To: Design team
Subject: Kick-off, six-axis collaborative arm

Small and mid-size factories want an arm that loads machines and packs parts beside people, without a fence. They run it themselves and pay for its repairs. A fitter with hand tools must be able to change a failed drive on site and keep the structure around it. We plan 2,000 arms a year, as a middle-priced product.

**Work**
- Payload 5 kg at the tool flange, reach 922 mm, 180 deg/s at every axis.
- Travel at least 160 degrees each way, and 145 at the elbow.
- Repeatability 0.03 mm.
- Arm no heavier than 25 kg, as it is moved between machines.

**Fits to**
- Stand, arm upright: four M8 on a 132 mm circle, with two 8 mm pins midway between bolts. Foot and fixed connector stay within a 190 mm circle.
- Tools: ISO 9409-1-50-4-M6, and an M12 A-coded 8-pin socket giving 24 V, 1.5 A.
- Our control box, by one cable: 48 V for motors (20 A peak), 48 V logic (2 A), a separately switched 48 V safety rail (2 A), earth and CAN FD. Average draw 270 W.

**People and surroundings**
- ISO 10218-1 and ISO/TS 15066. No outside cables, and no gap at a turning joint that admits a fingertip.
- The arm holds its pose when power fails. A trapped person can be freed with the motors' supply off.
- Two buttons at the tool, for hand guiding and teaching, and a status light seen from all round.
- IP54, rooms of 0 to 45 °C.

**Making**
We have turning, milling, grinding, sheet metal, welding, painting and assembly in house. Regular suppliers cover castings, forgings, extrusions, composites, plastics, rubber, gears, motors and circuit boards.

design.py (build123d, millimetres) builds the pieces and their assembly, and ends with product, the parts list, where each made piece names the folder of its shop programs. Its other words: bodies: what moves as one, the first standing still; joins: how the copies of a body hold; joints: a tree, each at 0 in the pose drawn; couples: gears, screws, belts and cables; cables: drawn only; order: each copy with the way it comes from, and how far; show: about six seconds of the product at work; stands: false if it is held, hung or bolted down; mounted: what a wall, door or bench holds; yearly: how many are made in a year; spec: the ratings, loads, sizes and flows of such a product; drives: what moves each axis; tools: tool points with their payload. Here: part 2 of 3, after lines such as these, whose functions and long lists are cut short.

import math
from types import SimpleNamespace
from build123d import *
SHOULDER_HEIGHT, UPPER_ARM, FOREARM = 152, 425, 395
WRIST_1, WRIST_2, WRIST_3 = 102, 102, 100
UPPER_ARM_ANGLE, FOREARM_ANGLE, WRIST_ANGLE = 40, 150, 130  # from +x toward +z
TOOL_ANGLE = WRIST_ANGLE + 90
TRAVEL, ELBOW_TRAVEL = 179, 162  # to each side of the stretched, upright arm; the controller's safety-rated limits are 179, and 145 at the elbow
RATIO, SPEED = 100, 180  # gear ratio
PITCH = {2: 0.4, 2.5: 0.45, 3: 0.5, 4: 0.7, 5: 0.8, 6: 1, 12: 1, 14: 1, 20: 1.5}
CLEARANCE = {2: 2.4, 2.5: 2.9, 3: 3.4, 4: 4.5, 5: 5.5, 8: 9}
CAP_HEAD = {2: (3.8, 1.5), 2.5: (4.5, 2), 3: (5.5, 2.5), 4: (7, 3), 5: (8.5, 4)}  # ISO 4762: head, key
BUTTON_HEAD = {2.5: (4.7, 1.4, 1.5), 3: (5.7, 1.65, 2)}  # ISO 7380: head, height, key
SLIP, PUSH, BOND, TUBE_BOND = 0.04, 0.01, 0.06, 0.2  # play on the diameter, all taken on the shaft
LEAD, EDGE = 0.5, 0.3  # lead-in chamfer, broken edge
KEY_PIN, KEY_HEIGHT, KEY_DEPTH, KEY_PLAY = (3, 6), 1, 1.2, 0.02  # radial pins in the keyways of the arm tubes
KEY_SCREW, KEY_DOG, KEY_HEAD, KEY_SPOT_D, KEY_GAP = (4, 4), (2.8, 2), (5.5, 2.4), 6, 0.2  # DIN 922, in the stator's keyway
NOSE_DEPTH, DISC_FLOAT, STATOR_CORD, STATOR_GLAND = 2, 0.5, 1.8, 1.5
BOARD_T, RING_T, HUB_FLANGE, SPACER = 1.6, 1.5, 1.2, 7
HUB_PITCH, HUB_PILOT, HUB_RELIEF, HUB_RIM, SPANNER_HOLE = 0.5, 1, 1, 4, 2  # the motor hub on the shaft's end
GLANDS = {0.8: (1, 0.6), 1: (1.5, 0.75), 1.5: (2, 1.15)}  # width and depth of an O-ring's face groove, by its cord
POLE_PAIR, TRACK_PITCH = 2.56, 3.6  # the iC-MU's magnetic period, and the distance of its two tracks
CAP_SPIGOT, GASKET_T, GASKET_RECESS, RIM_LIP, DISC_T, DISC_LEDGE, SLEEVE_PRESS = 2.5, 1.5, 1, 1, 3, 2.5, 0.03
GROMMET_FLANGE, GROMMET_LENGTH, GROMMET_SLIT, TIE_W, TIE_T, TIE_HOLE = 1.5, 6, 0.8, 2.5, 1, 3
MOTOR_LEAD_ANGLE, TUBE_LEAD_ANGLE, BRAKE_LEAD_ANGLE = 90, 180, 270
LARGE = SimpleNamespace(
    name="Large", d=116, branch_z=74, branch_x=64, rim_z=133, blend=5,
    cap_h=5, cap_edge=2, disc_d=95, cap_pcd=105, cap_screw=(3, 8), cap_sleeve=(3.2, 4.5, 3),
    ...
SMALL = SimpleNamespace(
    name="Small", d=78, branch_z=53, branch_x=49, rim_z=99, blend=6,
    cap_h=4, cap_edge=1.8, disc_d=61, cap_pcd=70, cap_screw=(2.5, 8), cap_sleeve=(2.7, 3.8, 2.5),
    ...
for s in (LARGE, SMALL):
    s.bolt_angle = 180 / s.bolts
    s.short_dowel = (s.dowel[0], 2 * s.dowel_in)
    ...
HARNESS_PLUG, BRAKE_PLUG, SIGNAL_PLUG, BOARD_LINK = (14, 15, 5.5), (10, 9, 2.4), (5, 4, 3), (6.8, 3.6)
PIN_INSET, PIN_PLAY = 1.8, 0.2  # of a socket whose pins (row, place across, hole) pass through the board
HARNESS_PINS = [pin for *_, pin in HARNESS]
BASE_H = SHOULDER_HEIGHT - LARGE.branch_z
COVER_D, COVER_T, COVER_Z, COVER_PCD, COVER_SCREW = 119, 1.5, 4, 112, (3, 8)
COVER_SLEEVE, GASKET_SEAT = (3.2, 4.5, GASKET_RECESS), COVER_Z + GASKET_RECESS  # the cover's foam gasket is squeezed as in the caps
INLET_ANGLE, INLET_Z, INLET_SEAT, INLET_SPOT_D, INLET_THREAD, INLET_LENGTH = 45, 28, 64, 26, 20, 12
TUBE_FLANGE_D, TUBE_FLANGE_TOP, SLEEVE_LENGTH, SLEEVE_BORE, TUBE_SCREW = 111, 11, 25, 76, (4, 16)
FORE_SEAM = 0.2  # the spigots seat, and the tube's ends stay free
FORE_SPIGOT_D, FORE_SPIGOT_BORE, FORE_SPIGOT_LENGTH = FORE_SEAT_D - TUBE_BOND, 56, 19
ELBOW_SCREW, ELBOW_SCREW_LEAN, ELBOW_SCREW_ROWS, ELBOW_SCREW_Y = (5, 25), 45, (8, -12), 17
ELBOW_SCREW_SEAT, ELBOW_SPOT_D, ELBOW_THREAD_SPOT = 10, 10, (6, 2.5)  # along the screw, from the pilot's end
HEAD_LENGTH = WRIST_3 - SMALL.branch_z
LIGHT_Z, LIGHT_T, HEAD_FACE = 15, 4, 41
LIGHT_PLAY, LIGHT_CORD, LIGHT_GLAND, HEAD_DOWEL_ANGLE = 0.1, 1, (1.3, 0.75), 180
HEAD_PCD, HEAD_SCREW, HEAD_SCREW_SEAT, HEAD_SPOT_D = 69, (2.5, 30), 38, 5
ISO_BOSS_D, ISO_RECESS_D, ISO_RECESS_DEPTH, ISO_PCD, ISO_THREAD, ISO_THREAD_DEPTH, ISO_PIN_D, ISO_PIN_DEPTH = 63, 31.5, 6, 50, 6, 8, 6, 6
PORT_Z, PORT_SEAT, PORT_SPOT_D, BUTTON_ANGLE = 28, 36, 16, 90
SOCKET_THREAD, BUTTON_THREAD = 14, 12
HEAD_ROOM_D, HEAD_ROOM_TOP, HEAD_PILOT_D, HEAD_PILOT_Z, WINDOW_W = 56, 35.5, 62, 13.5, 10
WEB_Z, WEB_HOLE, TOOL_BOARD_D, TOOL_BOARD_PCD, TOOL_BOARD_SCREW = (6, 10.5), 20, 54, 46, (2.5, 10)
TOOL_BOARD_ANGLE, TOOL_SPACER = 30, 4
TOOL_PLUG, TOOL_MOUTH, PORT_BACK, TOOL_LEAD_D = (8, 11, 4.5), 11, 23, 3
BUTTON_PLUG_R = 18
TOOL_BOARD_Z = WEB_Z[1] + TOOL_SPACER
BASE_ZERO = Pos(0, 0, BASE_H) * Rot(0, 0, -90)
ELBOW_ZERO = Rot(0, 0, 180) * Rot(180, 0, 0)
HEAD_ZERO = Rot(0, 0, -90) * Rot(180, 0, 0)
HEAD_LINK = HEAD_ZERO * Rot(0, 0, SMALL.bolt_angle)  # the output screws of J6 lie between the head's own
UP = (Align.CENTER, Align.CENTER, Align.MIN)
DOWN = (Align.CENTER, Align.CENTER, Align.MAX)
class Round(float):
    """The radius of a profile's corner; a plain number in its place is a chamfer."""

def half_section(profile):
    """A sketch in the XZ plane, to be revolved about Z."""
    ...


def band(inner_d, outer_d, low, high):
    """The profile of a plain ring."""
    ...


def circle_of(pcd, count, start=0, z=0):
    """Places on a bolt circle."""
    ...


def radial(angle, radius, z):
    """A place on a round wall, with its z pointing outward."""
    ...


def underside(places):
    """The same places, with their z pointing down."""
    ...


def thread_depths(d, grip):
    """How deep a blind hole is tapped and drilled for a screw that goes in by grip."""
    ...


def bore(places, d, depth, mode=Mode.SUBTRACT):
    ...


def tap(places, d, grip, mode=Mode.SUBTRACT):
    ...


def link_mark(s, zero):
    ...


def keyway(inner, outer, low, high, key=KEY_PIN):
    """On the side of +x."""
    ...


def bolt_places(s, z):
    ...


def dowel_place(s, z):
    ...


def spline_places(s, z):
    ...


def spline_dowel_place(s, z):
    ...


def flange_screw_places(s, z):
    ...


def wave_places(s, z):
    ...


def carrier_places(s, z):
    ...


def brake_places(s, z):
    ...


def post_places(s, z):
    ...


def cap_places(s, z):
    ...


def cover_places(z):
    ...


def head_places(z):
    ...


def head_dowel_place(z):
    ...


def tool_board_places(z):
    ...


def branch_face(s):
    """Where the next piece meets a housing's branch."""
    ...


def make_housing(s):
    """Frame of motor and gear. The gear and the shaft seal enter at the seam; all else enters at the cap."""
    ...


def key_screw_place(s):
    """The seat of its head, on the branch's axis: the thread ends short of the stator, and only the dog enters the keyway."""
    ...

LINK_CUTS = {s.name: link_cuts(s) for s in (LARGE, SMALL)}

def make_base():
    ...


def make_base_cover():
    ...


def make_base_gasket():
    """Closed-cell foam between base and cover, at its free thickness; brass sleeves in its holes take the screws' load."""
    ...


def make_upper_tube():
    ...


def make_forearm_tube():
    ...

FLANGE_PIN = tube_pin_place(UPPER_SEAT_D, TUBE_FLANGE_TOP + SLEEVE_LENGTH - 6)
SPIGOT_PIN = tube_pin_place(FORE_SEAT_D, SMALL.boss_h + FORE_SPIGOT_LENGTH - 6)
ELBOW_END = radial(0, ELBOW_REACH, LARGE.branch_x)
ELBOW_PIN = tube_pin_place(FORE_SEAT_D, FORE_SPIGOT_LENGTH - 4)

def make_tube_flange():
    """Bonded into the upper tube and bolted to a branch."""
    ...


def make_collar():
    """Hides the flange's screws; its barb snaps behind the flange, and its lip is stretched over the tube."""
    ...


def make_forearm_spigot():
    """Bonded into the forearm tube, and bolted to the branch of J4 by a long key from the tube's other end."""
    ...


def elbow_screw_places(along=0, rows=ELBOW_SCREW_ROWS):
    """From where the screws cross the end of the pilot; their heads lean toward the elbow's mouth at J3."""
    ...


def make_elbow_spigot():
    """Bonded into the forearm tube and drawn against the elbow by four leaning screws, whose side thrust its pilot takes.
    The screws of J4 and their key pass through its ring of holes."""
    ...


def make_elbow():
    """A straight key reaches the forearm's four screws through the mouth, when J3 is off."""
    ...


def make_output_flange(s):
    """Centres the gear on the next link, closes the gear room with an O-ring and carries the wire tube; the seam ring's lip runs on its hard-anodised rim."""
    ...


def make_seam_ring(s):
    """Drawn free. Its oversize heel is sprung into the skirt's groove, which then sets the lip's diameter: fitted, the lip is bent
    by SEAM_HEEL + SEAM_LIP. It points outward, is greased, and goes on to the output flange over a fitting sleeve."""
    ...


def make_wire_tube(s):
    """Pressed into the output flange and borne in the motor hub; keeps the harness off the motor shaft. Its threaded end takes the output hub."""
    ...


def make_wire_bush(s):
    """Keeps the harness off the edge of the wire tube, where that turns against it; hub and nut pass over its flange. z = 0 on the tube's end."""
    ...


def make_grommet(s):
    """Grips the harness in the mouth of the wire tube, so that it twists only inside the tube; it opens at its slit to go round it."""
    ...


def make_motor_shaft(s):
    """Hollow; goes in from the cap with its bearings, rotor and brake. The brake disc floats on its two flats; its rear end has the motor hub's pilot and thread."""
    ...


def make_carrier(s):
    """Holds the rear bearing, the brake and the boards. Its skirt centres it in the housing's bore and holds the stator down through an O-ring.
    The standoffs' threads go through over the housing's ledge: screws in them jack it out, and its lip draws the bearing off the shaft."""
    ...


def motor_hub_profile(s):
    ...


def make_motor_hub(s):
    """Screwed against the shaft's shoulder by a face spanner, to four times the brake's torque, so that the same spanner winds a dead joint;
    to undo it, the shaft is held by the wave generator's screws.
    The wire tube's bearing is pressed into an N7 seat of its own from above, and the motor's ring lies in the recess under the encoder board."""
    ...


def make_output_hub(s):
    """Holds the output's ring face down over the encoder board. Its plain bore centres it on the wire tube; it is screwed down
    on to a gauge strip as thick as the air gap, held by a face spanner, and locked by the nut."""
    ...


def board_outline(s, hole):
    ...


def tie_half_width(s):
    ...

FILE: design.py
def tie_place(s, z):
    return plug_place(TUBE_LEAD_ANGLE, s.tie_r, z)


def pin_holes(places, sizes, pins):
    """For the pins of the sockets at these places."""
    for row, y, hole in pins:
        bore([place * Pos(PIN_INSET + row - sizes[0], y, BOARD_T - place.position.Z) for place in places], hole, BOARD_T)


def make_drive_board(s):
    with BuildPart() as board:
        extrude(board_outline(s, s.board_hole), BOARD_T)
        bore([tie_place(s, BOARD_T) * Pos(0, side * (tie_half_width(s) + TIE_T / 2), 0) for side in (1, -1)], TIE_HOLE, BOARD_T)
        pin_holes(harness_places(s), HARNESS_PLUG, HARNESS_PINS)
        pin_holes(motor_plug_place(s), s.motor_plug, s.motor_pins)
    return board.part


def make_encoder_board(s):
    with BuildPart() as board:
        extrude(board_outline(s, s.hub_boss + 1), BOARD_T)
    return board.part


def make_tool_board():
    with BuildPart() as board:
        Cylinder(TOOL_BOARD_D / 2, BOARD_T, align=UP)
        bore([Pos(0, 0, BOARD_T)], SMALL.board_hole, BOARD_T)
        bore(tool_board_places(BOARD_T), TOOL_BOARD_SCREW[0] + 0.2, BOARD_T)
        pin_holes([TOOL_HARNESS_PLACE], HARNESS_PLUG, HARNESS_PINS)
    return board.part


# ================================================================ caps: the ring's z = 0 on the housing's rim
def cap_ring_profile(s):
    rim, disc, spigot, seat = s.d / 2, s.disc_d / 2 + 0.2, s.rim_bore / 2 - 0.1, s.cap_h - DISC_T
    inside = disc - DISC_LEDGE
    return [(rim, 0), (rim - 0.05, s.cap_edge, Round(1)), (disc + 1.5, s.cap_h, Round(3)), (disc + 0.05, s.cap_h), (disc, seat), (inside, seat),
            (inside + 0.05, seat - 1.5), (spigot - 1.6, seat - 1.5), (spigot - 1.5, -CAP_SPIGOT), (spigot, -CAP_SPIGOT, EDGE), (spigot, 0)]


def make_cap_ring(s):
    """Its spigot centres it with play; brass sleeves take the screws' load, and the plastic only that of the foam seal."""
    with BuildPart() as ring:
        revolve(half_section(cap_ring_profile(s)), Axis.Z)
        bore(cap_places(s, s.cap_h), s.cap_sleeve[1] - SLEEVE_PRESS, s.cap_h)
        bore(cap_places(s, s.cap_h), BUTTON_HEAD[s.cap_screw[0]][0] + 0.4, s.cap_h - s.cap_seat)
    return ring.part


def make_cap_disc(s):
    """Closes the ring, bonded on its ledge."""
    with BuildPart() as disc:
        Cylinder(s.disc_d / 2, DISC_T, align=UP)
    return disc.part


def cap_seal_sizes(s):
    return s.rim_bore, s.d - 2 * RIM_LIP - 0.2


def make_cap_seal(s):
    """Closed-cell foam in the recess of the rim, at its free thickness."""
    with BuildPart() as seal:
        revolve(half_section(band(*cap_seal_sizes(s), 0, GASKET_T)), Axis.Z)
        bore(cap_places(s, GASKET_T), s.cap_sleeve[1], GASKET_T)
    return seal.part


# ================================================================ tool head
def head_base_profile():
    s, (low, high) = SMALL, WEB_Z
    return [(s.pilot_d / 2, -s.boss_h, LEAD), (s.boss_d / 2, -s.boss_h, LEAD), (s.boss_d / 2, 0), (s.d / 2, 0), (s.d / 2, LIGHT_Z),
            (HEAD_PILOT_D / 2, LIGHT_Z, EDGE), (HEAD_PILOT_D / 2, HEAD_PILOT_Z), (HEAD_ROOM_D / 2, HEAD_PILOT_Z), (HEAD_ROOM_D / 2, high),
            (WEB_HOLE / 2, high, LEAD), (WEB_HOLE / 2, low, LEAD), (s.pilot_d / 2, low)]


def head_grip():
    return HEAD_SCREW[1] - (HEAD_SCREW_SEAT - LIGHT_Z)


def make_head_base():
    """Bolted to the output of J6; its web carries the tool board."""
    with BuildPart() as base:
        revolve(half_section(head_base_profile()), Axis.Z)
        with Locations(HEAD_LINK):
            add(LINK_CUTS["Small"], mode=Mode.SUBTRACT)
        link_mark(SMALL, HEAD_ZERO)
        tap(head_places(LIGHT_Z), HEAD_SCREW[0], head_grip())
        bore(head_dowel_place(LIGHT_Z), SMALL.dowel[0], SMALL.dowel_in + 0.5)
        bore(tool_board_places(WEB_Z[1]), TOOL_BOARD_SCREW[0], WEB_Z[1] - WEB_Z[0])
    return base.part


def make_light_ring():
    """Floats between two O-rings, which lie inside the circle of the head's screws."""
    top, (width, depth) = LIGHT_T - LIGHT_PLAY, LIGHT_GLAND
    inside, gland, rim, lean = HEAD_PILOT_D / 2 + 0.1, HEAD_PILOT_D / 2 + width, SMALL.d / 2, top * math.tan(math.radians(0.7))
    with BuildPart() as ring:
        revolve(half_section([(inside, depth), (gland, depth), (gland, 0), (rim, 0), (rim - lean, top),
                              (gland, top), (gland, top - depth), (inside + lean, top - depth)]), Axis.Z)
        for places, d in ((head_places(0), HEAD_SCREW[0]), (head_dowel_place(0), SMALL.dowel[0])):
            with Locations(*places):
                Cone(CLEARANCE[d] / 2, CLEARANCE[d] / 2 + lean, top, align=UP, mode=Mode.SUBTRACT)
    return ring.part


def tool_flange_profile():
    rim, pilot, boss, recess = SMALL.d / 2, (HEAD_PILOT_D - SLIP) / 2, ISO_BOSS_D / 2 - 0.01, ISO_RECESS_D / 2
    return [(0, HEAD_ROOM_TOP), (HEAD_ROOM_D / 2, HEAD_ROOM_TOP), (HEAD_ROOM_D / 2, HEAD_PILOT_Z), (pilot, HEAD_PILOT_Z, EDGE),
            (pilot, LIGHT_Z + LIGHT_T), (rim, LIGHT_Z + LIGHT_T), (rim, HEAD_FACE, 1), (boss, HEAD_FACE), (boss, HEAD_LENGTH, LEAD),
            (recess, HEAD_LENGTH, LEAD), (recess, HEAD_LENGTH - ISO_RECESS_DEPTH), (0, HEAD_LENGTH - ISO_RECESS_DEPTH)]


def port_places(radius):
    """The tool socket, and a button at each side of it."""
    return [radial(angle, radius, PORT_Z) for angle in (0, BUTTON_ANGLE, -BUTTON_ANGLE)]


PORT_THREADS = (SOCKET_THREAD, BUTTON_THREAD, BUTTON_THREAD)


def iso_places():
    return circle_of(ISO_PCD, 4, 45, HEAD_LENGTH)


def iso_pin_place():
    return circle_of(ISO_PCD, 1, -BUTTON_ANGLE, HEAD_LENGTH)


def make_tool_flange():
    """Its spigot stands on the head base, so that the light ring bears no load; the light passes eight windows."""
    with BuildPart() as flange:
        revolve(half_section(tool_flange_profile()), Axis.Z)
        with Locations(*circle_of(HEAD_ROOM_D, SMALL.bolts, 0, LIGHT_Z + LIGHT_T)):
            Box(WINDOW_W, WINDOW_W, LIGHT_Z + LIGHT_T - HEAD_PILOT_Z, align=DOWN, mode=Mode.SUBTRACT)
        bore(head_places(HEAD_FACE), CLEARANCE[HEAD_SCREW[0]], HEAD_FACE - LIGHT_Z - LIGHT_T)
        bore(head_places(HEAD_FACE), HEAD_SPOT_D, HEAD_FACE - HEAD_SCREW_SEAT)
        bore(iso_places(), ISO_THREAD, ISO_THREAD_DEPTH)
        bore(iso_places(), ISO_THREAD - PITCH[ISO_THREAD], ISO_THREAD_DEPTH + 1.6)
        bore(iso_pin_place(), ISO_PIN_D, ISO_PIN_DEPTH + 1)
        bore(port_places(SMALL.d / 2), PORT_SPOT_D, SMALL.d / 2 - PORT_SEAT)
        for place, d in zip(port_places(PORT_SEAT), PORT_THREADS):
            bore([place], d, PORT_SEAT - HEAD_ROOM_D / 2 + 2)
        bore(underside(head_dowel_place(LIGHT_Z + LIGHT_T)), SMALL.dowel[0] + 0.1, SMALL.dowel_in + 1)
    return flange.part


def make_ring(inner_d, outer_d, height):
    with BuildPart() as ring:
        revolve(half_section(band(inner_d, outer_d, 0, height)), Axis.Z)
    return ring.part


def hex_socket(top, key, depth):
    with BuildSketch(Plane.XY.offset(top - depth)) as socket:
        RegularPolygon(key / 2, 6, major_radius=False)
    return socket.sketch


def make_cap_screw(d, length):
    head, key = CAP_HEAD[d]
    with BuildPart() as screw:
        revolve(half_section([(0, -length), (d / 2, -length, 0.12 * d), (d / 2, 0), (head / 2, 0), (head / 2, d, 0.1 * d), (0, d)]), Axis.Z)
        extrude(hex_socket(d, key, 0.55 * d), d, mode=Mode.SUBTRACT)
    return screw.part


def make_button_screw(d, length):
    head, height, key = BUTTON_HEAD[d]
    with BuildPart() as screw:
        revolve(half_section([(0, -length), (d / 2, -length, 0.12 * d), (d / 2, 0), (head / 2, 0), (head / 2, 0.15 * height),
                              (0.4 * head, 0.65 * height), (0.65 * key, height), (0, height)]), Axis.Z)
        extrude(hex_socket(height, key, 0.6 * height), height, mode=Mode.SUBTRACT)
    return screw.part


def make_key_screw():
    """Pan head with a slot, and a dog point."""
    (d, length), (dog, reach), (head, height) = KEY_SCREW, KEY_DOG, KEY_HEAD
    with BuildPart() as screw:
        revolve(half_section([(0, -length - reach), (dog / 2, -length - reach, 0.2), (dog / 2, -length), (d / 2, -length, 0.1 * d), (d / 2, 0),
                              (head / 2, 0), (head / 2, height, LEAD), (0, height)]), Axis.Z)
        with Locations(Pos(0, 0, height)):
            Box(head, 0.25 * d, height / 2, align=DOWN, mode=Mode.SUBTRACT)
    return screw.part


def make_nut(d, flats, height):
    with BuildPart() as nut:
        with BuildSketch():
            RegularPolygon(flats / 2, 6, major_radius=False)
            Circle(d / 2, mode=Mode.SUBTRACT)
        extrude(amount=height)
    return nut.part


def make_dowel(d, length):
    with BuildPart() as dowel:
        revolve(half_section([(0, 0), (d / 2, 0, 0.1 * d), (d / 2, length, 0.1 * d), (0, length)]), Axis.Z)
    return dowel.part


def make_o_ring(inner_d, cord):
    with BuildPart() as ring:
        Torus((inner_d + cord) / 2, cord / 2)
    return ring.part


def ball_track(d, outer_d, width, gap):
    """The faces between a ball bearing's rings, from below."""
    radius = (d + (outer_d - d) / 3) / 2 - gap
    return [(radius, 0.3 * width), (radius - 0.4, width / 2), (radius, 0.7 * width)]


def make_inner_ring(name, d, outer_d, width):
    track = ball_track(d, outer_d, width, 0.05)
    with BuildPart() as ring:
        revolve(half_section([(d / 2, 0), (track[0][0], 0), *track, (track[0][0], width), (d / 2, width)]), Axis.Z)
    return ring.part


def make_outer_ring(name, d, outer_d, width):
    """With the balls and the two shields."""
    inside, land = (d + (outer_d - d) / 3) / 2, (outer_d - (outer_d - d) / 3) / 2
    with BuildPart() as ring:
        revolve(half_section([(inside, EDGE), (land, EDGE), (land, 0), (outer_d / 2, 0), (outer_d / 2, width), (land, width),
                              (land, width - EDGE), (inside, width - EDGE), *ball_track(d, outer_d, width, 0)[::-1]]), Axis.Z)
    return ring.part


def make_circlip(groove_d, outer_d, thickness):
    """Inverted: its lugs point inward, and its outside is round."""
    with BuildPart() as clip:
        revolve(half_section(band(groove_d, outer_d, 0, thickness)), Axis.Z)
        Box(outer_d, 0.12 * groove_d, thickness, align=(Align.MIN, Align.CENTER, Align.MIN), mode=Mode.SUBTRACT)
    return clip.part


def make_lip_seal(d, outer_d, width):
    with BuildPart() as seal:
        revolve(half_section([(d / 2 + 1, 0), (outer_d / 2, 0), (outer_d / 2, width), (d / 2 + 1, width), (d / 2 - 0.1, width / 2 + 0.2),
                              (d / 2 - 0.1, width / 2 - 0.2)]), Axis.Z)
    return seal.part


def roller_track(s, gap):
    """The faces between the rings of the crossed-roller bearing, from below."""
    radius, middle, vee = s.spline_d / 2 + 0.3 + gap, (s.gear_z + 4 + s.ring_top) / 2, s.gear / 8
    return [(radius, s.gear_z + 4), (radius, middle - vee), (radius + vee * 0.8, middle), (radius, middle + vee), (radius, s.ring_top)]


def make_flexspline(s):
    """The hat-shaped flexspline with the outer ring of the crossed-roller bearing: the gear's output."""
    cup, pilot, track, diaphragm = s.flex_d / 2, s.gear_pilot_d / 2, roller_track(s, 0.05), s.flange_top + 0.5
    with BuildPart() as flexspline:
        revolve(half_section([
            (cup, diaphragm), (pilot, diaphragm), (pilot, s.gear_z), (s.boss_d / 2, s.gear_z), (s.boss_d / 2, s.ring_top, LEAD), *track[::-1],
            (track[0][0], diaphragm + 0.7), (cup + 0.6, diaphragm + 0.7), (cup + 0.6, s.wave_z[1] + 1), (cup, s.wave_z[1] + 1)]), Axis.Z)
        bore(bolt_places(s, s.ring_top), CLEARANCE[s.bolt[0]], s.ring_top)
        bore(underside(dowel_place(s, s.gear_z)), s.dowel[0] + SLIP, s.dowel[1] - s.dowel_in - s.gear_z + s.boss_h + 1)
        tap(underside(flange_screw_places(s, s.gear_z)), s.flange_screw[0], flange_grip(s))
    return flexspline.part


def flange_grip(s):
    return s.flange_screw[1] - (s.gear_z - s.flange_seat)


def spline_grip(s):
    return s.spline_screw[1] - (s.spot_z - s.spline_top)


def spline_dowel_z(s):
    return s.spline_top - s.dowel_in


def make_circular_spline(s):
    """The circular spline with the inner ring of the crossed-roller bearing."""
    teeth, track = s.flex_d / 2 + 0.65, roller_track(s, 0)
    with BuildPart() as spline:
        revolve(half_section([
            (teeth + 1, track[0][1]), *track, (s.spline_d / 2 - 0.01, s.ring_top), (s.spline_d / 2 - 0.01, s.spline_top, EDGE),
            (teeth, s.spline_top), (teeth, s.wave_z[0]), (teeth + 1, s.wave_z[0])]), Axis.Z)
        tap(spline_places(s, s.spline_top), s.spline_screw[0], spline_grip(s))
        bore(spline_dowel_place(s, s.spline_top), s.dowel[0] + SLIP, s.dowel_in + LEAD)
    return spline.part


def make_wave_generator(s):
    """The cam, recessed for the shaft's nose, in its narrower flexible bearing; drawn round."""
    inside, nose, cam_r, rim, (low, high) = s.shaft_bore / 2, s.front[1] / 2, s.cam_d / 2, s.flex_d / 2 - 0.05, s.wave_z
    with BuildPart() as cam:
        revolve(half_section([(inside, low), (cam_r, low), (cam_r, low + EDGE), (rim, low + EDGE), (rim, high - EDGE), (cam_r, high - EDGE),
                              (cam_r, high), (nose, high, EDGE), (nose, s.nose_z), (inside, s.nose_z)]), Axis.Z)
        bore(wave_places(s, s.nose_z), CLEARANCE[s.wave_screw[0]], s.nose_z - low)
    return cam.part


def make_stator(s):
    """The stack with its keyway, and the coils' heads at both ends with a thermistor in one; it slides into the housing on heat-conducting paste."""
    inner, outer, head = s.winding
    with BuildPart() as stator:
        revolve(half_section(band(s.stator_bore, s.stator_d - SLIP, s.stator_z, s.stator_top)), Axis.Z)
        keyway(s.stator_d / 2 - KEY_DOG[1], s.stator_d / 2, s.stator_z, s.stator_top, KEY_DOG)
        with BuildSketch(Plane.XY.offset(s.stator_z - head)):
            with PolarLocations((inner + outer) / 4, s.slots, MOTOR_LEAD_ANGLE):
                RectangleRounded((outer - inner) / 2 - 0.6, 0.9 * math.pi * inner / s.slots, 2)
        extrude(amount=s.stack + 2 * head)
    return stator.part


def make_rotor(s):
    """Surface magnets on a steel yoke."""
    outer, length = s.stator_bore - 1, s.stack + 2
    with BuildPart() as rotor:
        revolve(half_section(band(s.rotor_seat, outer, s.rotor_z, s.rotor_z + length)), Axis.Z)
        with Locations(*circle_of(outer, s.poles, 0, s.rotor_z)):
            Box(4, 1, length, align=UP, mode=Mode.SUBTRACT)
    return rotor.part


def make_brake_body(s):
    """Pressure plate, armature, springs and coil; its plate also holds the rear bearing's outer ring."""
    plate, room, (low, high) = s.rear[2] / 2 - 1.2, s.brake_pcd / 2 - s.brake_screw[0], s.disc_z
    with BuildPart() as body:
        revolve(half_section([
            (plate, s.brake_z), (s.brake_d / 2, s.brake_z, EDGE), (s.brake_d / 2, s.brake_top, LEAD), (s.brake_bore / 2, s.brake_top),
            (s.brake_bore / 2, high + 0.1), (room, high + 0.1), (room, low - 0.1), (plate, low - 0.1)]), Axis.Z)
        bore(brake_places(s, s.brake_top), CLEARANCE[s.brake_screw[0]], s.brake_top - s.brake_z)
        bore(brake_places(s, s.brake_top), CAP_HEAD[s.brake_screw[0]][0] + 0.5, s.brake_top - s.brake_seat)
    return body.part


def make_brake_disc(s):
    """The lined disc on its hub, whose bore has two flats."""
    seat, (flats, hub, top) = s.rear[1], s.brake_hub
    with BuildPart() as disc:
        with Locations(Pos(0, 0, s.disc_z[0])):
            Cylinder(s.brake_pcd / 2 - s.brake_screw[0] - 0.5, s.disc_z[1] - s.disc_z[0], align=UP)
            Cylinder(hub / 2, top - s.disc_z[0], align=UP)
        with BuildSketch(Plane.XY.offset(s.disc_z[0])):
            Circle(seat / 2)
            Rectangle(flats, seat + 1, mode=Mode.INTERSECT)
        extrude(amount=top - s.disc_z[0], mode=Mode.SUBTRACT)
    return disc.part


def make_standoff(d, length, stud, flats):
    with BuildPart() as post:
        with BuildSketch():
            RegularPolygon(flats / 2, 6, major_radius=False, rotation=30)
        extrude(amount=length)
        Cylinder(d / 2, stud, align=DOWN)
        bore([Pos(0, 0, length)], d, length / 2)
    return post.part


def make_plug(length, width, height, pins=()):
    """A board socket with its plug and latch; the leads leave at x = 0, toward +x."""
    with BuildPart() as plug:
        with Locations(Pos(-0.3 * length, 0, 0)):
            Box(0.7 * length, width, height, align=(Align.MAX, Align.CENTER, Align.MIN))
        with Locations(Pos(0, 0, 0.1 * height)):
            Box(0.3 * length, width - 1.6, 0.8 * height, align=(Align.MAX, Align.CENTER, Align.MIN))
        with Locations(Pos(-0.1 * length, 0, 0.9 * height)):
            Box(0.35 * length, 0.25 * width, 0.25 * height, align=(Align.MAX, Align.CENTER, Align.MIN))
        for row, y, hole in pins:
            bore([Pos(PIN_INSET + row - length, y, 0)], hole - PIN_PLAY, BOARD_T + 1, Mode.ADD)
    return plug.part

def make_cable_tie(s):
    """Drawn tight round the harness and the drive board; z = 0 on the board's underside."""
    half, top = tie_half_width(s), BOARD_T + (HARNESS_PLUG[2] + s.bundle[1]) / 2
    with BuildPart() as tie:
        with BuildSketch(Plane.YZ), Locations((0, top / 2)):
            RectangleRounded(2 * (half + TIE_T), top + 2 * TIE_T, TIE_T)
            Rectangle(2 * half, top, mode=Mode.SUBTRACT)
        extrude(amount=TIE_W / 2, both=True)
        with Locations(Pos(0, 0, top)):
            Box(4.5, 4.5, 3, align=UP)
    return tie.part


def make_board_link():
    with BuildPart() as link:
        Box(*BOARD_LINK, SPACER, align=UP)
    return link.part


def make_inlet():
    """Round panel connector, thread M20 x 1.5; z = 0 on its seat."""
    r = INLET_THREAD / 2
    with BuildPart() as inlet:
        revolve(half_section([(0, -INLET_LENGTH), (r, -INLET_LENGTH, 1), (r, 0), (r + 2.5, 0), (r + 2.5, 8, LEAD), (r + 1.5, 8), (r + 1.5, 19, 1),
                              (r - 0.5, 19), (r - 0.5, 10), (0, 10)]), Axis.Z)
        bore(circle_of(r, 8, 0, 17), 2, 7, Mode.ADD)
    return inlet.part


def port_profile(d, top):
    """Thread and collar of a button or of the tool socket, from the back; z = 0 on its seat, where its own seal lies."""
    back, wall, r, collar = PORT_BACK - PORT_SEAT, HEAD_ROOM_D / 2 - PORT_SEAT + 1, d / 2, min(d + 2, PORT_SPOT_D - 0.4) / 2
    return [(0, back), (r - 1.5, back), (r - 1.5, wall), (r, wall), (r, 0), (collar, 0), (collar, top, EDGE)]


def make_button():
    with BuildPart() as button:
        revolve(half_section([*port_profile(BUTTON_THREAD, 3), (4.5, 3), (4.5, 2), (4, 2), (4, 4, EDGE), (0, 4)]), Axis.Z)
    return button.part


def make_tool_socket():
    """M12, A-coded, eight contacts (IEC 61076-2-101), on an M14 x 1 panel thread."""
    with BuildPart() as socket:
        revolve(half_section([*port_profile(SOCKET_THREAD, 2), (5.4, 2), (5.4, -5), (4.1, -5), (4.1, 1), (0, 1)]), Axis.Z)
        bore([Pos(0, 0, 1), *circle_of(5.5, 7, 0, 1)], 0.9, 5)
    return socket.part


# ================================================================ where everything stands
def heading(angle):
    return Vector(math.cos(math.radians(angle)), 0, math.sin(math.radians(angle)))


def frame(origin, z, x):
    return Plane(origin, x_dir=x, z_dir=z).location


X, Y, Z = Vector(1, 0, 0), Vector(0, 1, 0), Vector(0, 0, 1)
UPPER_WAY, FORE_WAY, WRIST_WAY, TOOL_WAY = map(heading, (UPPER_ARM_ANGLE, FOREARM_ANGLE, WRIST_ANGLE, TOOL_ANGLE))
SHOULDER_AT = Z * SHOULDER_HEIGHT - Y * LARGE.branch_x  # centres of the turning seams
ELBOW_AT = SHOULDER_AT + UPPER_WAY * UPPER_ARM
WRIST_CENTRE = ELBOW_AT + FORE_WAY * FOREARM + Y * (LARGE.branch_x - WRIST_1)
HEAD_AT = WRIST_CENTRE + WRIST_WAY * WRIST_2 + TOOL_WAY * SMALL.branch_z
ELBOW, HEAD = frame(ELBOW_AT, Y, FORE_WAY), frame(HEAD_AT, TOOL_WAY, -Y)


def joint(name, size, number, at, way, branch, case_body, output_body):
    """way: from the seam to the cap. number: which of the three joints of its size."""
    return SimpleNamespace(name=name, size=size, number=number, at=at, way=way, case=frame(at, way, branch),
                           case_body=case_body, output_body=output_body, rotor=f"{name} rotor")


J1 = joint("J1", LARGE, 0, Z * BASE_H, Z, -Y, "shoulder", "base")
J2 = joint("J2", LARGE, 1, SHOULDER_AT, -Y, UPPER_WAY, "upper arm", "shoulder")
J3 = joint("J3", LARGE, 2, ELBOW_AT, -Y, -UPPER_WAY, "upper arm", "forearm")
J4 = joint("J4", SMALL, 0, WRIST_CENTRE + Y * SMALL.branch_x, Y, -FORE_WAY, "forearm", "wrist 1")
J5 = joint("J5", SMALL, 1, WRIST_CENTRE + WRIST_WAY * SMALL.branch_z, -WRIST_WAY, Y, "wrist 1", "wrist 2")
J6 = joint("J6", SMALL, 2, HEAD_AT, -TOOL_WAY, -WRIST_WAY, "wrist 2", "tool")
JOINTS = [J1, J2, J3, J4, J5, J6]
for j in JOINTS:
    j.branch = j.case * branch_face(j.size)
for j, zero in zip(JOINTS, (BASE_ZERO, J1.branch, ELBOW * ELBOW_ZERO, J5.branch, J6.branch, HEAD * HEAD_ZERO)):
    j.zero = j.output = zero
J6.output = HEAD * HEAD_LINK
TUBE_ENDS = [J2.branch, J3.branch]


def lift(z):
    return [Pos(0, 0, z)]


def on_case(s, piece, places=(Location(),)):
    """Copies in the three joints of one size, placed with the housing."""
    return [j.case * place * piece for j in JOINTS if j.size is s for place in places]


def on_output(s, piece, places=(Location(),)):
    """The same, placed with the link that the gear's output is bolted to."""
    return [j.output * place * piece for j in JOINTS if j.size is s for place in places]


def on_zero(s, piece, place):
    """The same, in line with the housing at the middle of the travel."""
    return [j.zero * place * piece for j in JOINTS if j.size is s]


def plug_place(angle, mouth, z, inward=False):
    return Rot(0, 0, angle) * Pos(mouth, 0, z) * Rot(0, 0, 180 * inward)


def harness_places(s):
    """The socket for the section in the wire tube, then that for the section in the branch."""
    return [plug_place(TUBE_LEAD_ANGLE, s.tube_mouth, s.plug_z, True), plug_place(s.window_angle, s.window_mouth, s.plug_z)]


def motor_plug_place(s):
    return [plug_place(MOTOR_LEAD_ANGLE, s.motor_mouth, s.plug_z)]


def brake_plug_place(s):
    return [plug_place(BRAKE_LEAD_ANGLE, s.brake_mouth, s.plug_z)]


def sensor_plug_place(s):
    """Beside the notch of the motor's leads, and facing it."""
    return [Pos(*s.sensor_mouth, s.plug_z) * Rot(0, 0, 180)]


TOOL_PLUG_Z = TOOL_BOARD_Z + BOARD_T
TOOL_HARNESS_PLACE = plug_place(0, SMALL.tube_bend, TOOL_PLUG_Z, True)
TOOL_PLUG_PLACE = plug_place(180, TOOL_MOUTH, TOOL_PLUG_Z, True)
BUTTON_PLUG_PLACES = [radial(angle, BUTTON_PLUG_R - SIGNAL_PLUG[2] / 2, TOOL_PLUG_Z + SIGNAL_PLUG[0]) for angle in (BUTTON_ANGLE, -BUTTON_ANGLE)]


def stator_ring(s):
    return s.stator_d - 4, STATOR_CORD


def in_gland(ring, face_z, way):
    return lift(face_z + way * GLANDS[ring[1]][1] / 2)


def light_seal_places():
    middle = (LIGHT_GLAND[1] + LIGHT_PLAY / 2) / 2
    return [Pos(0, 0, LIGHT_Z + middle), Pos(0, 0, LIGHT_Z + LIGHT_T - middle)]


def wave_spring(s):
    """A flat ring of its fitted height, half its free one"""
    return s.front[2] - (s.front[2] - s.front[1]) / 3, s.front[2] - 0.2, s.spring_h


def spacer_sizes(s, length=SPACER):
    return s.post[0] + 0.2, s.post[0] + 2, length


def dowel_z(s):
    return s.boss_h - s.dowel_in


if __name__ == "__main__":
    L, S = LARGE, SMALL
    tube_flange, collar, tube_screw = make_tube_flange(), make_collar(), make_cap_screw(*TUBE_SCREW)
    cover_screw, head_screw, tool_board_screw = make_button_screw(*COVER_SCREW), make_cap_screw(*HEAD_SCREW), make_cap_screw(*TOOL_BOARD_SCREW)
    large_dowel, small_dowel, small_bolt = make_dowel(*L.dowel), make_dowel(*S.dowel), make_cap_screw(*S.bolt)
    large_short_dowel, small_short_dowel, light_seal = make_dowel(*L.short_dowel), make_dowel(*S.short_dowel), make_o_ring(HEAD_PILOT_D, LIGHT_CORD)
    tool_spacer, harness_plug, brake_plug = make_ring(*spacer_sizes(S, TOOL_SPACER)), make_plug(*HARNESS_PLUG, HARNESS_PINS), make_plug(*BRAKE_PLUG)
    button, signal_plug, key_pin, sunk = make_button(), make_plug(*SIGNAL_PLUG), make_dowel(*KEY_PIN), Pos(0, 0, -KEY_PIN[1])
    key_screw, elbow_screw, elbow_end = make_key_screw(), make_cap_screw(*ELBOW_SCREW), ELBOW * ELBOW_END
    cover_sleeve = make_ring(*COVER_SLEEVE)
    assembly = Compound(children=[
        Location() * make_base(),  # Base-1
        Pos(0, 0, COVER_Z - COVER_T) * make_base_cover(),  # Base cover-1
        Pos(0, 0, GASKET_SEAT - GASKET_T) * make_base_gasket(),  # Base gasket-1
        *[place * cover_sleeve for place in cover_places(COVER_Z)],  # Cover sleeve
        *[place * cover_screw for place in underside(cover_places(COVER_Z - COVER_T))],  # Cover screw
        radial(INLET_ANGLE, INLET_SEAT, INLET_Z) * make_inlet(),  # Base connector-1
        J2.branch * Pos(0, 0, TUBE_FLANGE_TOP) * make_upper_tube(),  # Upper tube-1
        *[end * tube_flange for end in TUBE_ENDS],  # Tube flange
        *[end * FLANGE_PIN * sunk * key_pin for end in TUBE_ENDS],  # Tube pin
        *[end * collar for end in TUBE_ENDS],  # Collar
        *[end * place * tube_screw for end in TUBE_ENDS for place in bolt_places(L, TUBE_FLANGE_TOP)],  # Tube screw
        *[end * dowel_place(L, dowel_z(L))[0] * large_short_dowel for end in TUBE_ENDS],  # Tube dowel
        ELBOW * make_elbow(),  # Elbow-1
        elbow_end * make_elbow_spigot(),  # Elbow spigot-1
        elbow_end * dowel_place(S, -S.dowel_in)[0] * small_short_dowel,  # Elbow dowel-1
        *[elbow_end * place * elbow_screw for place in elbow_screw_places(ELBOW_SCREW_SEAT)],  # Elbow screw
        J4.branch * Pos(0, 0, FORE_SEAM) * make_forearm_tube(),  # Forearm tube-1
        J4.branch * make_forearm_spigot(),  # Forearm spigot-1
        *[place * sunk * key_pin for place in (J4.branch * SPIGOT_PIN, elbow_end * ELBOW_PIN)],  # Forearm pin
        *[J4.branch * place * small_bolt for place in bolt_places(S, S.boss_h + FORE_SPIGOT_LENGTH)],  # Spigot screw
        J4.branch * dowel_place(S, dowel_z(S))[0] * small_short_dowel,  # Spigot dowel-1
        *on_case(L, make_housing(L)),  # Large housing
        *on_output(L, make_output_flange(L)),  # Large output flange
        *on_output(L, make_o_ring(*L.flange_ring), in_gland(L.flange_ring, L.gear_z, -1)),  # Large flange ring
        *on_output(L, make_wire_tube(L)),  # Large wire tube
        *on_output(L, make_wire_bush(L), lift(L.tube_top)),  # Large wire bush
        *on_zero(L, make_grommet(L), Pos(0, 0, L.tube_z - GROMMET_FLANGE)),  # Large grommet
        *on_case(L, make_seam_ring(L)),  # Large seam ring
        *on_output(L, make_button_screw(*L.flange_screw), underside(flange_screw_places(L, L.flange_seat))),  # Large flange screw
        *on_output(L, large_dowel, dowel_place(L, dowel_z(L))),  # Large output dowel
        *on_output(L, make_flexspline(L)),  # Large flexspline
        *on_output(L, make_cap_screw(*L.bolt), bolt_places(L, L.ring_top)),  # Large output screw
        *on_case(L, make_circular_spline(L)),  # Large circular spline
        *on_case(L, make_o_ring(*L.spline_ring), in_gland(L.spline_ring, L.spline_top, 1)),  # Large spline ring
        *on_case(L, large_short_dowel, spline_dowel_place(L, spline_dowel_z(L))),  # Large spline dowel
        *on_case(L, make_cap_screw(*L.spline_screw), spline_places(L, L.spot_z)),  # Large spline screw
        *on_case(L, make_wave_generator(L)),  # Large wave generator
        *on_case(L, make_cap_screw(*L.wave_screw), underside(wave_places(L, L.wave_z[0]))),  # Large wave screw
        *on_case(L, make_motor_shaft(L)),  # Large motor shaft
        *on_case(L, make_lip_seal(*L.shaft_seal), lift(L.spline_top)),  # Large shaft seal
        *on_case(L, make_inner_ring(*L.front), lift(L.front_z)),  # Large front bearing inner
        *on_case(L, make_outer_ring(*L.front), lift(L.front_z)),  # Large front bearing outer
        *on_case(L, make_ring(*wave_spring(L)), lift(L.spring_z)),  # Large wave washer
        *on_case(L, make_stator(L)),  # Large stator
        *on_case(L, key_screw, [key_screw_place(L)]),  # Large key screw
        *on_case(L, make_o_ring(*stator_ring(L)), lift(L.stator_top + STATOR_GLAND / 2)),  # Large stator ring
        *on_case(L, make_rotor(L)),  # Large rotor
        *on_case(L, make_carrier(L)),  # Large carrier
        *on_case(L, make_cap_screw(*L.carrier_screw), carrier_places(L, L.carrier_top)),  # Large carrier screw
        *on_case(L, make_inner_ring(*L.rear), lift(L.rear_z)),  # Large rear bearing inner
        *on_case(L, make_outer_ring(*L.rear), lift(L.rear_z)),  # Large rear bearing outer
        *on_case(L, make_circlip(*L.clip), lift(L.brake_z)),  # Large circlip
        *on_case(L, make_brake_body(L)),  # Large brake body
        *on_case(L, make_brake_disc(L)),  # Large brake disc
        *on_case(L, make_cap_screw(*L.brake_screw), brake_places(L, L.brake_seat)),  # Large brake screw
        *on_case(L, make_motor_hub(L)),  # Large motor hub
        *on_output(L, make_inner_ring(*L.tube_bearing), lift(L.tube_bearing_z)),  # Large tube bearing inner
        *on_case(L, make_outer_ring(*L.tube_bearing), lift(L.tube_bearing_z)),  # Large tube bearing outer
        *on_case(L, make_ring(*L.ring, RING_T), lift(L.motor_ring_z)),  # Large motor encoder ring
        *on_output(L, make_output_hub(L)),  # Large output hub
        *on_output(L, make_nut(L.tube_d, *L.nut), lift(L.nut_z)),  # Large hub nut
        *on_output(L, make_ring(*L.ring, RING_T), lift(L.output_ring_z)),  # Large output encoder ring
        *on_case(L, make_standoff(*L.post), post_places(L, L.carrier_top)),  # Large standoff
        *on_case(L, make_encoder_board(L), lift(L.encoder_z)),  # Large encoder board
        *on_case(L, make_board_link(), [Pos(*L.link_at, L.encoder_top)]),  # Large board link
        *on_case(L, make_ring(*spacer_sizes(L)), post_places(L, L.encoder_top)),  # Large spacer
        *on_case(L, make_drive_board(L), lift(L.drive_z)),  # Large drive board
        *on_case(L, make_cap_screw(*L.board_screw), post_places(L, L.plug_z)),  # Large board screw
        *on_case(L, harness_plug, harness_places(L)),  # Large harness plug
        *on_case(L, make_plug(*L.motor_plug, L.motor_pins), motor_plug_place(L)),  # Large motor plug
        *on_case(L, brake_plug, brake_plug_place(L)),  # Large brake plug
        *on_case(L, signal_plug, sensor_plug_place(L)),  # Large sensor plug
        *on_case(L, make_cable_tie(L), [tie_place(L, L.drive_z)]),  # Large harness tie
        *on_case(L, make_cap_seal(L), lift(L.gasket_z)),  # Large cap seal
        *on_case(L, make_cap_ring(L), lift(L.rim_z)),  # Large cap ring
        *on_case(L, make_cap_disc(L), lift(L.rim_z + L.cap_h - DISC_T)),  # Large cap disc
        *on_case(L, make_ring(*L.cap_sleeve), cap_places(L, L.gasket_z)),  # Large cap sleeve
        *on_case(L, make_button_screw(*L.cap_screw), cap_places(L, L.rim_z + L.cap_seat)),  # Large cap screw
        *on_case(S, make_housing(S)),  # Small housing
        *on_output(S, make_output_flange(S)),  # Small output flange
        *on_output(S, make_o_ring(*S.flange_ring), in_gland(S.flange_ring, S.gear_z, -1)),  # Small flange ring
        *on_output(S, make_wire_tube(S)),  # Small wire tube
        *on_output(S, make_wire_bush(S), lift(S.tube_top)),  # Small wire bush
        *on_zero(S, make_grommet(S), Pos(0, 0, S.tube_z - GROMMET_FLANGE)),  # Small grommet
        *on_case(S, make_seam_ring(S)),  # Small seam ring
        *on_output(S, make_button_screw(*S.flange_screw), underside(flange_screw_places(S, S.flange_seat))),  # Small flange screw
        *on_output(S, small_dowel, dowel_place(S, dowel_z(S))),  # Small output dowel
        *on_output(S, make_flexspline(S)),  # Small flexspline
        *on_output(S, make_cap_screw(*S.bolt), bolt_places(S, S.ring_top)),  # Small output screw
        *on_case(S, make_circular_spline(S)),  # Small circular spline
        *on_case(S, make_o_ring(*S.spline_ring), in_gland(S.spline_ring, S.spline_top, 1)),  # Small spline ring
        *on_case(S, small_short_dowel, spline_dowel_place(S, spline_dowel_z(S))),  # Small spline dowel
        *on_case(S, make_cap_screw(*S.spline_screw), spline_places(S, S.spot_z)),  # Small spline screw
        *on_case(S, make_wave_generator(S)),  # Small wave generator
        *on_case(S, make_cap_screw(*S.wave_screw), underside(wave_places(S, S.wave_z[0]))),  # Small wave screw
        *on_case(S, make_motor_shaft(S)),  # Small motor shaft
        *on_case(S, make_lip_seal(*S.shaft_seal), lift(S.spline_top)),  # Small shaft seal
        *on_case(S, make_inner_ring(*S.front), lift(S.front_z)),  # Small front bearing inner
        *on_case(S, make_outer_ring(*S.front), lift(S.front_z)),  # Small front bearing outer
        *on_case(S, make_ring(*wave_spring(S)), lift(S.spring_z)),  # Small wave washer
        *on_case(S, make_stator(S)),  # Small stator
        *on_case(S, key_screw, [key_screw_place(S)]),  # Small key screw
        *on_case(S, make_o_ring(*stator_ring(S)), lift(S.stator_top + STATOR_GLAND / 2)),  # Small stator ring
        *on_case(S, make_rotor(S)),  # Small rotor
        *on_case(S, make_carrier(S)),  # Small carrier
        *on_case(S, make_cap_screw(*S.carrier_screw), carrier_places(S, S.carrier_top)),  # Small carrier screw
        *on_case(S, make_inner_ring(*S.rear), lift(S.rear_z)),  # Small rear bearing inner
        *on_case(S, make_outer_ring(*S.rear), lift(S.rear_z)),  # Small rear bearing outer
        *on_case(S, make_circlip(*S.clip), lift(S.brake_z)),  # Small circlip
        *on_case(S, make_brake_body(S)),  # Small brake body
        *on_case(S, make_brake_disc(S)),  # Small brake disc
        *on_case(S, make_cap_screw(*S.brake_screw), brake_places(S, S.brake_seat)),  # Small brake screw
        *on_case(S, make_motor_hub(S)),  # Small motor hub
        *on_output(S, make_inner_ring(*S.tube_bearing), lift(S.tube_bearing_z)),  # Small tube bearing inner
        *on_case(S, make_outer_ring(*S.tube_bearing), lift(S.tube_bearing_z)),  # Small tube bearing outer
        *on_case(S, make_ring(*S.ring, RING_T), lift(S.motor_ring_z)),  # Small motor encoder ring
        *on_output(S, make_output_hub(S)),  # Small output hub
        *on_output(S, make_nut(S.tube_d, *S.nut), lift(S.nut_z)),  # Small hub nut
        *on_output(S, make_ring(*S.ring, RING_T), lift(S.output_ring_z)),  # Small output encoder ring
        *on_case(S, make_standoff(*S.post), post_places(S, S.carrier_top)),  # Small standoff
        *on_case(S, make_encoder_board(S), lift(S.encoder_z)),  # Small encoder board
        *on_case(S, make_board_link(), [Pos(*S.link_at, S.encoder_top)]),  # Small board link
        *on_case(S, make_ring(*spacer_sizes(S)), post_places(S, S.encoder_top)),  # Small spacer
        *on_case(S, make_drive_board(S), lift(S.drive_z)),  # Small drive board
        *on_case(S, make_cap_screw(*S.board_screw), post_places(S, S.plug_z)),  # Small board screw
        *on_case(S, harness_plug, harness_places(S)),  # Small harness plug
        *on_case(S, make_plug(*S.motor_plug), motor_plug_place(S)),  # Small motor plug
        *on_case(S, brake_plug, brake_plug_place(S)),  # Small brake plug
        *on_case(S, signal_plug, sensor_plug_place(S)),  # Small sensor plug
        *on_case(S, make_cable_tie(S), [tie_place(S, S.drive_z)]),  # Small harness tie
        *on_case(S, make_cap_seal(S), lift(S.gasket_z)),  # Small cap seal
        *on_case(S, make_cap_ring(S), lift(S.rim_z)),  # Small cap ring
        *on_case(S, make_cap_disc(S), lift(S.rim_z + S.cap_h - DISC_T)),  # Small cap disc
        *on_case(S, make_ring(*S.cap_sleeve), cap_places(S, S.gasket_z)),  # Small cap sleeve
        *on_case(S, make_button_screw(*S.cap_screw), cap_places(S, S.rim_z + S.cap_seat)),  # Small cap screw
        HEAD * make_head_base(),  # Head base-1
        HEAD * head_dowel_place(LIGHT_Z - S.dowel_in)[0] * small_dowel,  # Head dowel-1
        HEAD * Pos(0, 0, LIGHT_Z + LIGHT_PLAY / 2) * make_light_ring(),  # Light ring-1
        *[HEAD * place * light_seal for place in light_seal_places()],  # Light seal
        HEAD * make_tool_flange(),  # Tool flange-1
        *[HEAD * place * head_screw for place in head_places(HEAD_SCREW_SEAT)],  # Head screw
        *[HEAD * place * tool_spacer for place in tool_board_places(WEB_Z[1])],  # Tool board spacer
        HEAD * Pos(0, 0, TOOL_BOARD_Z) * make_tool_board(),  # Tool board-1
        *[HEAD * place * tool_board_screw for place in tool_board_places(TOOL_PLUG_Z)],  # Tool board screw
        HEAD * TOOL_HARNESS_PLACE * harness_plug,  # Tool harness plug-1
        *[HEAD * place * signal_plug for place in BUTTON_PLUG_PLACES],  # Button plug
        HEAD * TOOL_PLUG_PLACE * make_plug(*TOOL_PLUG),  # Tool lead plug-1
        *[HEAD * place * button for place in port_places(PORT_SEAT)[1:]],  # Button
        HEAD * port_places(PORT_SEAT)[0] * make_tool_socket(),  # Tool socket-1
    ])


# ================================================================ product
WHITE, ORANGE, GREY, SATIN = "#f4f4f6 paint", "#f2400a plastic", "#a9abad plastic", "aluminium"
CAST, BAR = "aluminium A356", "aluminium 6061-T6"  # the castings are heat-treated to T6 before milling; no step lists it


def made(name, material, finish):
    return {"folder": name.lower().replace(" ", "_"), "material": material, "finish": finish}


def bought(name, material, finish, grams=None, **more):
    return {"bought": name, "material": material, "finish": finish, **more} | ({"grams": grams} if grams else {})


def screw(standard, size, finish="blackened steel"):
    return {"bought": f"{standard} M{size[0]:g}x{size[1]:g}", "finish": finish}


def by(*sizes):
    return "x".join(f"{size:g}" for size in sizes)


def thread(male, d, top, depth, place=Location(), pitch=None):
    x, y, _ = place.position
    return {"male": male, "d": d, "pitch": pitch or PITCH[d], "from": [x, y, top], "to": [x, y, top - depth]}


def bearing(name, d, outer_d, width):
    if name == "6803":
        return {"bought": "BEARING 6803"}
    return {"bought": f"ball bearing {name} {by(d, outer_d, width)}", "material": "steel", "finish": "steel"}


def sleeve(*sizes):
    return bought(f"spacer sleeve {by(*sizes)}", "brass", "brass")


def joint_pieces(s):
    gear = f"strain wave reducer, high-torque hat type, size {s.gear}, {RATIO}:1, with crossed-roller output bearing"
    brake = f"spring-applied holding brake 48 V {s.brake}"
    motor = f"frameless torque motor kit {by(s.stator_d, s.stack)}, {s.poles} poles, 48 V 3000 rpm {s.motor}, with a 10k NTC in its winding"
    ring = bought(f"magnetic nonius ring {by(*s.ring)}, {s.pole_pairs} pole pairs of {POLE_PAIR:g} mm", "steel", "dark grey plastic", round(s.ring[1] / 6))
    spline_threads = [thread(False, s.spline_screw[0], s.spline_top, thread_depths(s.spline_screw[0], spline_grip(s))[0], p) for p in spline_places(s, 0)]
    flange_threads = [thread(False, s.flange_screw[0], s.gear_z, -thread_depths(s.flange_screw[0], flange_grip(s))[0], p) for p in flange_screw_places(s, 0)]
    d, length, stud, _ = s.post
    shop = {"housing": (CAST, WHITE), "output flange": (BAR, SATIN), "wire tube": ("stainless steel 304", "stainless steel"),
            "grommet": ("rubber NBR", "black rubber"), "seam ring": ("rubber NBR", "black rubber"), "motor shaft": ("alloy steel 42CrMo4", "steel"),
            "carrier": (BAR, SATIN), "motor hub": (BAR, SATIN), "output hub": (BAR, SATIN), "encoder board": ("FR4", "green"), "drive board": ("FR4", "green"),
            "wire bush": ("PA6", "white plastic"), "cap seal": ("foam", "black rubber"), "cap ring": ("PC-ABS", ORANGE), "cap disc": ("PC-ABS", "#f4f4f6 plastic")}
    fine_threads = {"motor shaft": (True, s.shaft_thread, HUB_PITCH, s.relief_z + HUB_RELIEF, s.shaft_top),
                    "motor hub": (False, s.shaft_thread, HUB_PITCH, motor_hub_profile(s)[-1][1], s.tube_bearing_z),
                    "wire tube": (True, s.tube_d, s.tube_pitch, s.tube_thread_z, s.tube_top),
                    "output hub": (False, s.tube_d, s.tube_pitch, s.hub_thread_z, s.nut_z)}
    pieces = {kind: made(f"{s.name} {kind}", *looks) for kind, looks in shop.items()}
    for kind, (male, size, pitch, low, high) in fine_threads.items():
        pieces[kind]["threads"] = [thread(male, size, high, high - low, pitch=pitch)]
    pieces |= {
        "stator ring": {"bought": f"ORING {by(*stator_ring(s))}"},
        "spline ring": {"bought": f"ORING {by(*s.spline_ring)}"},
        "flange ring": {"bought": f"ORING {by(*s.flange_ring)}"},
        "key screw": bought(f"pan head screw with dog point DIN 922 M{by(*KEY_SCREW, KEY_DOG[1])}", "steel", "blackened steel",
                            threads=[thread(True, KEY_SCREW[0], 0, KEY_SCREW[1])]),
        "hub nut": bought(f"thin panel nut M{s.tube_d:g} x {s.tube_pitch:g}, {s.nut[0]:g} across flats", "brass", "nickel",
                          threads=[thread(False, s.tube_d, s.nut[1], s.nut[1], pitch=s.tube_pitch)]),
        "output dowel": {"bought": f"ISO2338 {by(*s.dowel)}"},
        "spline dowel": {"bought": f"ISO2338 {by(*s.short_dowel)}"},
        "flexspline": bought(gear, "steel", "steel", s.gear_grams[0], threads=flange_threads),
        "circular spline": bought(gear, "steel", "blackened steel", s.gear_grams[1], threads=spline_threads),
        "wave generator": bought(gear, "steel", "steel", s.gear_grams[2]),
        "output screw": screw("ISO4762", s.bolt), "spline screw": screw("ISO4762", s.spline_screw),
        "wave screw": screw("ISO4762", s.wave_screw), "carrier screw": screw("ISO4762", s.carrier_screw),
        "brake screw": screw("ISO4762", s.brake_screw), "board screw": screw("ISO4762", s.board_screw),
        "flange screw": screw("ISO7380", s.flange_screw), "cap screw": screw("ISO7380", s.cap_screw, "stainless steel"),
        "shaft seal": bought(f"shaft lip seal {by(*s.shaft_seal)} NBR", "rubber NBR", "black rubber", 2),
        "front bearing inner": bearing(*s.front), "front bearing outer": bearing(*s.front),
        "rear bearing inner": bearing(*s.rear), "rear bearing outer": bearing(*s.rear),
        # its seals keep the gear's grease from the encoders
        "tube bearing inner": bearing(*s.tube_bearing), "tube bearing outer": bearing(*s.tube_bearing),
        "wave washer": bought(f"wave spring washer for a {s.front[2]} mm bearing, free height {2 * s.spring_h:g}", "spring steel", "blackened steel"),
        "circlip": bought(f"inverted circlip, type AV {by(s.rear[1], s.clip[2])}", "spring steel", "blackened steel", flexible=True),
        "stator": bought(motor, "steel", "copper", s.motor_grams[0]),
        "rotor": bought(motor, "steel", "nickel", s.motor_grams[1]),
        "brake body": bought(brake, "steel", "zinc steel", s.brake_grams[0]),
        "brake disc": bought(brake, "steel", "blackened steel", s.brake_grams[1]),
        "motor encoder ring": ring, "output encoder ring": ring,
        "standoff": bought(f"hexagon standoff M{d:g} x {length}, male and female", "brass", "brass",
                           threads=[thread(True, d, 0, stud), thread(False, d, length, length / 2)]),
        "spacer": sleeve(*spacer_sizes(s)),
        "cap sleeve": bought(f"knurled compression limiter {by(*s.cap_sleeve)}", "brass", "brass"),  # drawn without its knurl
        "harness tie": bought(f"cable tie {TIE_W:g} x 100", "PA6", "white plastic", 0.2, flexible=True),
        # each connector below is a mated pair drawn as one piece, and only its sockets are soldered
        "board link": bought(f"board-to-board connector, 10 ways, 1.27 mm, {SPACER} mm high", "PA6", "black plastic", 0.6),
        "harness plug": bought("hybrid board socket with its keyed and latched crimp plug, 3 ways of 30 A and 4 of 3 A", "PA6", "black plastic", 4),
        "motor plug": bought(s.motor_plug_name, "PA6", "yellow plastic" if s is LARGE else "black plastic", s.motor_plug[2] - 1.5),
        "brake plug": bought("Pico-Lock 2.0 socket with its keyed plug, 2 ways", "PA6", "black plastic", 0.6),
        "sensor plug": bought("JST SH socket with its keyed plug, 2 ways", "PA6", "white plastic", 0.2),
    }
    return {f"{s.name} {kind}": piece for kind, piece in pieces.items()}


def numbered(name, count, first=1):
    return [f"{name}-{first + k}" for k in range(count)]

def of(j, *kinds):
    """The copies of these kinds in one joint."""
    counts = {"output screw": j.size.bolts, "spline screw": j.size.spline_screws, "wave screw": 4, "carrier screw": 4, "brake screw": 3,
              "standoff": 4, "spacer": 4, "board screw": 4, "harness plug": 2, "flange screw": 2, "cap sleeve": 4, "cap screw": 4}
    return [copy for kind in kinds for n in [counts.get(kind, 1)] for copy in numbered(f"{j.size.name} {kind}", n, j.number * n + 1)]


OUTPUT_KINDS = ("output flange", "flange screw", "wire tube", "grommet", "output dowel", "flexspline", "output screw", "tube bearing inner",
                "output hub", "output encoder ring", "hub nut", "wire bush", "flange ring")
ROTOR_KINDS = ("wave generator", "wave screw", "motor shaft", "front bearing inner", "rotor", "rear bearing inner", "circlip",
               "brake disc", "motor hub", "tube bearing outer", "motor encoder ring")
CASE_KINDS = tuple(kind for name in joint_pieces(LARGE) if (kind := name.partition(" ")[2]) not in OUTPUT_KINDS + ROTOR_KINDS)
LINKS = {"J1": "Base-1", "J2": "Large housing-1", "J3": "Elbow-1", "J4": "Small housing-2", "J5": "Small housing-3", "J6": "Head base-1"}
TUBE_SCREWS = [numbered("Tube screw", LARGE.bolts, 1 + end * LARGE.bolts) for end in (0, 1)]
SPIGOT_SCREWS, HEAD_SCREWS, COVER_SCREWS = numbered("Spigot screw", SMALL.bolts), numbered("Head screw", SMALL.bolts), numbered("Cover screw", 4)
ELBOW_SCREWS = numbered("Elbow screw", len(elbow_screw_places()))
TOOL_PLUGS = ["Tool harness plug-1", "Button plug-1", "Button plug-2", "Tool lead plug-1"]

bodies = {
    "base": ["Base-1", "Base cover-1", "Base gasket-1", *numbered("Cover sleeve", 4), "Base connector-1", *COVER_SCREWS],
    "shoulder": [],
    "upper arm": ["Upper tube-1", *numbered("Tube flange", 2), *numbered("Collar", 2), *numbered("Tube dowel", 2), *numbered("Tube pin", 2),
                  *TUBE_SCREWS[0], *TUBE_SCREWS[1]],
    "forearm": ["Elbow-1", "Forearm tube-1", "Forearm spigot-1", "Spigot dowel-1", *numbered("Forearm pin", 2), *SPIGOT_SCREWS,
                "Elbow spigot-1", "Elbow dowel-1", *ELBOW_SCREWS],
    "wrist 1": [],
    "wrist 2": [],
    "tool": ["Head base-1", "Light ring-1", "Tool flange-1", "Tool board-1", "Button-1", "Button-2", "Tool socket-1", *TOOL_PLUGS, *HEAD_SCREWS,
             *numbered("Tool board spacer", 4), *numbered("Tool board screw", 4), "Head dowel-1", *numbered("Light seal", 2)],
}
# The collars wait on the tube until the flanges' screws are in, and are then snapped over the flanges; they are listed without a join
# Each dowel is m6 in an H7 hole and captive between two blind holes. Screws that pass only metal, the motor hubs and the hub nuts
# are set with removable threadlocker.
# Each bolted face between links gets a thin film of non-setting sealant.
joins = [
    ["Upper tube-1", "Tube flange-1", "glue"], ["Upper tube-1", "Tube flange-2", "glue"],
    ["Tube dowel-1", "Large housing-2", "press"], ["Tube dowel-2", "Large housing-3", "press"], ["Spigot dowel-1", "Small housing-1", "press"],
    ["Head dowel-1", "Head base-1", "press"], ["Tube pin-1", "Tube flange-1", "press"], ["Tube pin-2", "Tube flange-2", "press"],
    ["Forearm pin-1", "Forearm spigot-1", "press"], ["Forearm pin-2", "Elbow spigot-1", "press"], ["Elbow dowel-1", "Elbow-1", "press"],
    ["Forearm tube-1", "Elbow spigot-1", "glue"], ["Forearm tube-1", "Forearm spigot-1", "glue"],
    *[[plug, "Tool board-1", "solder"] for plug in TOOL_PLUGS],
]
for j in JOINTS:
    bodies[j.case_body] += of(j, *CASE_KINDS)
    bodies[j.output_body] += of(j, *OUTPUT_KINDS)
    bodies[j.rotor] = of(j, *ROTOR_KINDS)
    joins += [[*of(j, "output dowel"), LINKS[j.name], "press"]]
    joins += [[copy, *of(j, seat), how] for kind, seat, how in (
        ("wire tube", "output flange", "press"), ("grommet", "wire tube", "press"), ("harness tie", "drive board", "tie"),
        ("spline dowel", "housing", "press"), ("wire bush", "wire tube", "press"), ("seam ring", "housing", "press"),
        ("shaft seal", "housing", "press"), ("front bearing inner", "motor shaft", "press"), ("rear bearing inner", "motor shaft", "press"),
        ("rotor", "motor shaft", "glue"), ("tube bearing outer", "motor hub", "press"), ("cap sleeve", "cap ring", "press"),
        ("motor encoder ring", "motor hub", "glue"), ("output encoder ring", "output hub", "glue"), ("board link", "encoder board", "solder"),
        ("harness plug", "drive board", "solder"), ("motor plug", "drive board", "solder"), ("brake plug", "drive board", "solder"),
        ("sensor plug", "drive board", "solder"), ("cap disc", "cap ring", "glue")) for copy in of(j, kind)]

# Each axis: the link it stands on, the link it moves, its positive direction, and how far the pose is from the middle of its travel.
AXES = [(J1, "base", "shoulder", Z, 0, TRAVEL),
        (J2, "shoulder", "upper arm", -Y, UPPER_ARM_ANGLE - 90, TRAVEL),
        (J3, "upper arm", "forearm", -Y, FOREARM_ANGLE - UPPER_ARM_ANGLE, ELBOW_TRAVEL),
        (J4, "forearm", "wrist 1", -Y, WRIST_ANGLE - FOREARM_ANGLE, TRAVEL),
        (J5, "wrist 1", "wrist 2", WRIST_WAY, WRIST_ANGLE - TOOL_ANGLE, TRAVEL),
        (J6, "wrist 2", "tool", TOOL_WAY, 0, TRAVEL)]
joints, couples = [], []
for j, on, moves, axis, posed, travel in AXES:
    joints += [{"name": j.name, "type": "hinge", "on": on, "moves": moves, "at": j.at, "axis": axis, "range": [-travel - posed, travel - posed]},
               {"name": j.rotor, "type": "hinge", "on": j.case_body, "moves": j.rotor, "at": j.at + j.way * j.size.stator_z, "axis": axis}]
    couples += [{"follows": j.rotor, "drive": j.name, "ratio": RATIO if j.case_body == moves else -RATIO,
                 "between": of(j, "wave generator", "flexspline"), "unit": True}]


# ---------------------------------------------------------------- wiring
def spot(body, place, at, way):
    """A point of a cable and its direction there, from a piece's own coordinates."""
    start = (place * Pos(*at)).position
    return [body, start, ((place * Pos(Vector(at) + Vector(way))).position - start).normalized()]
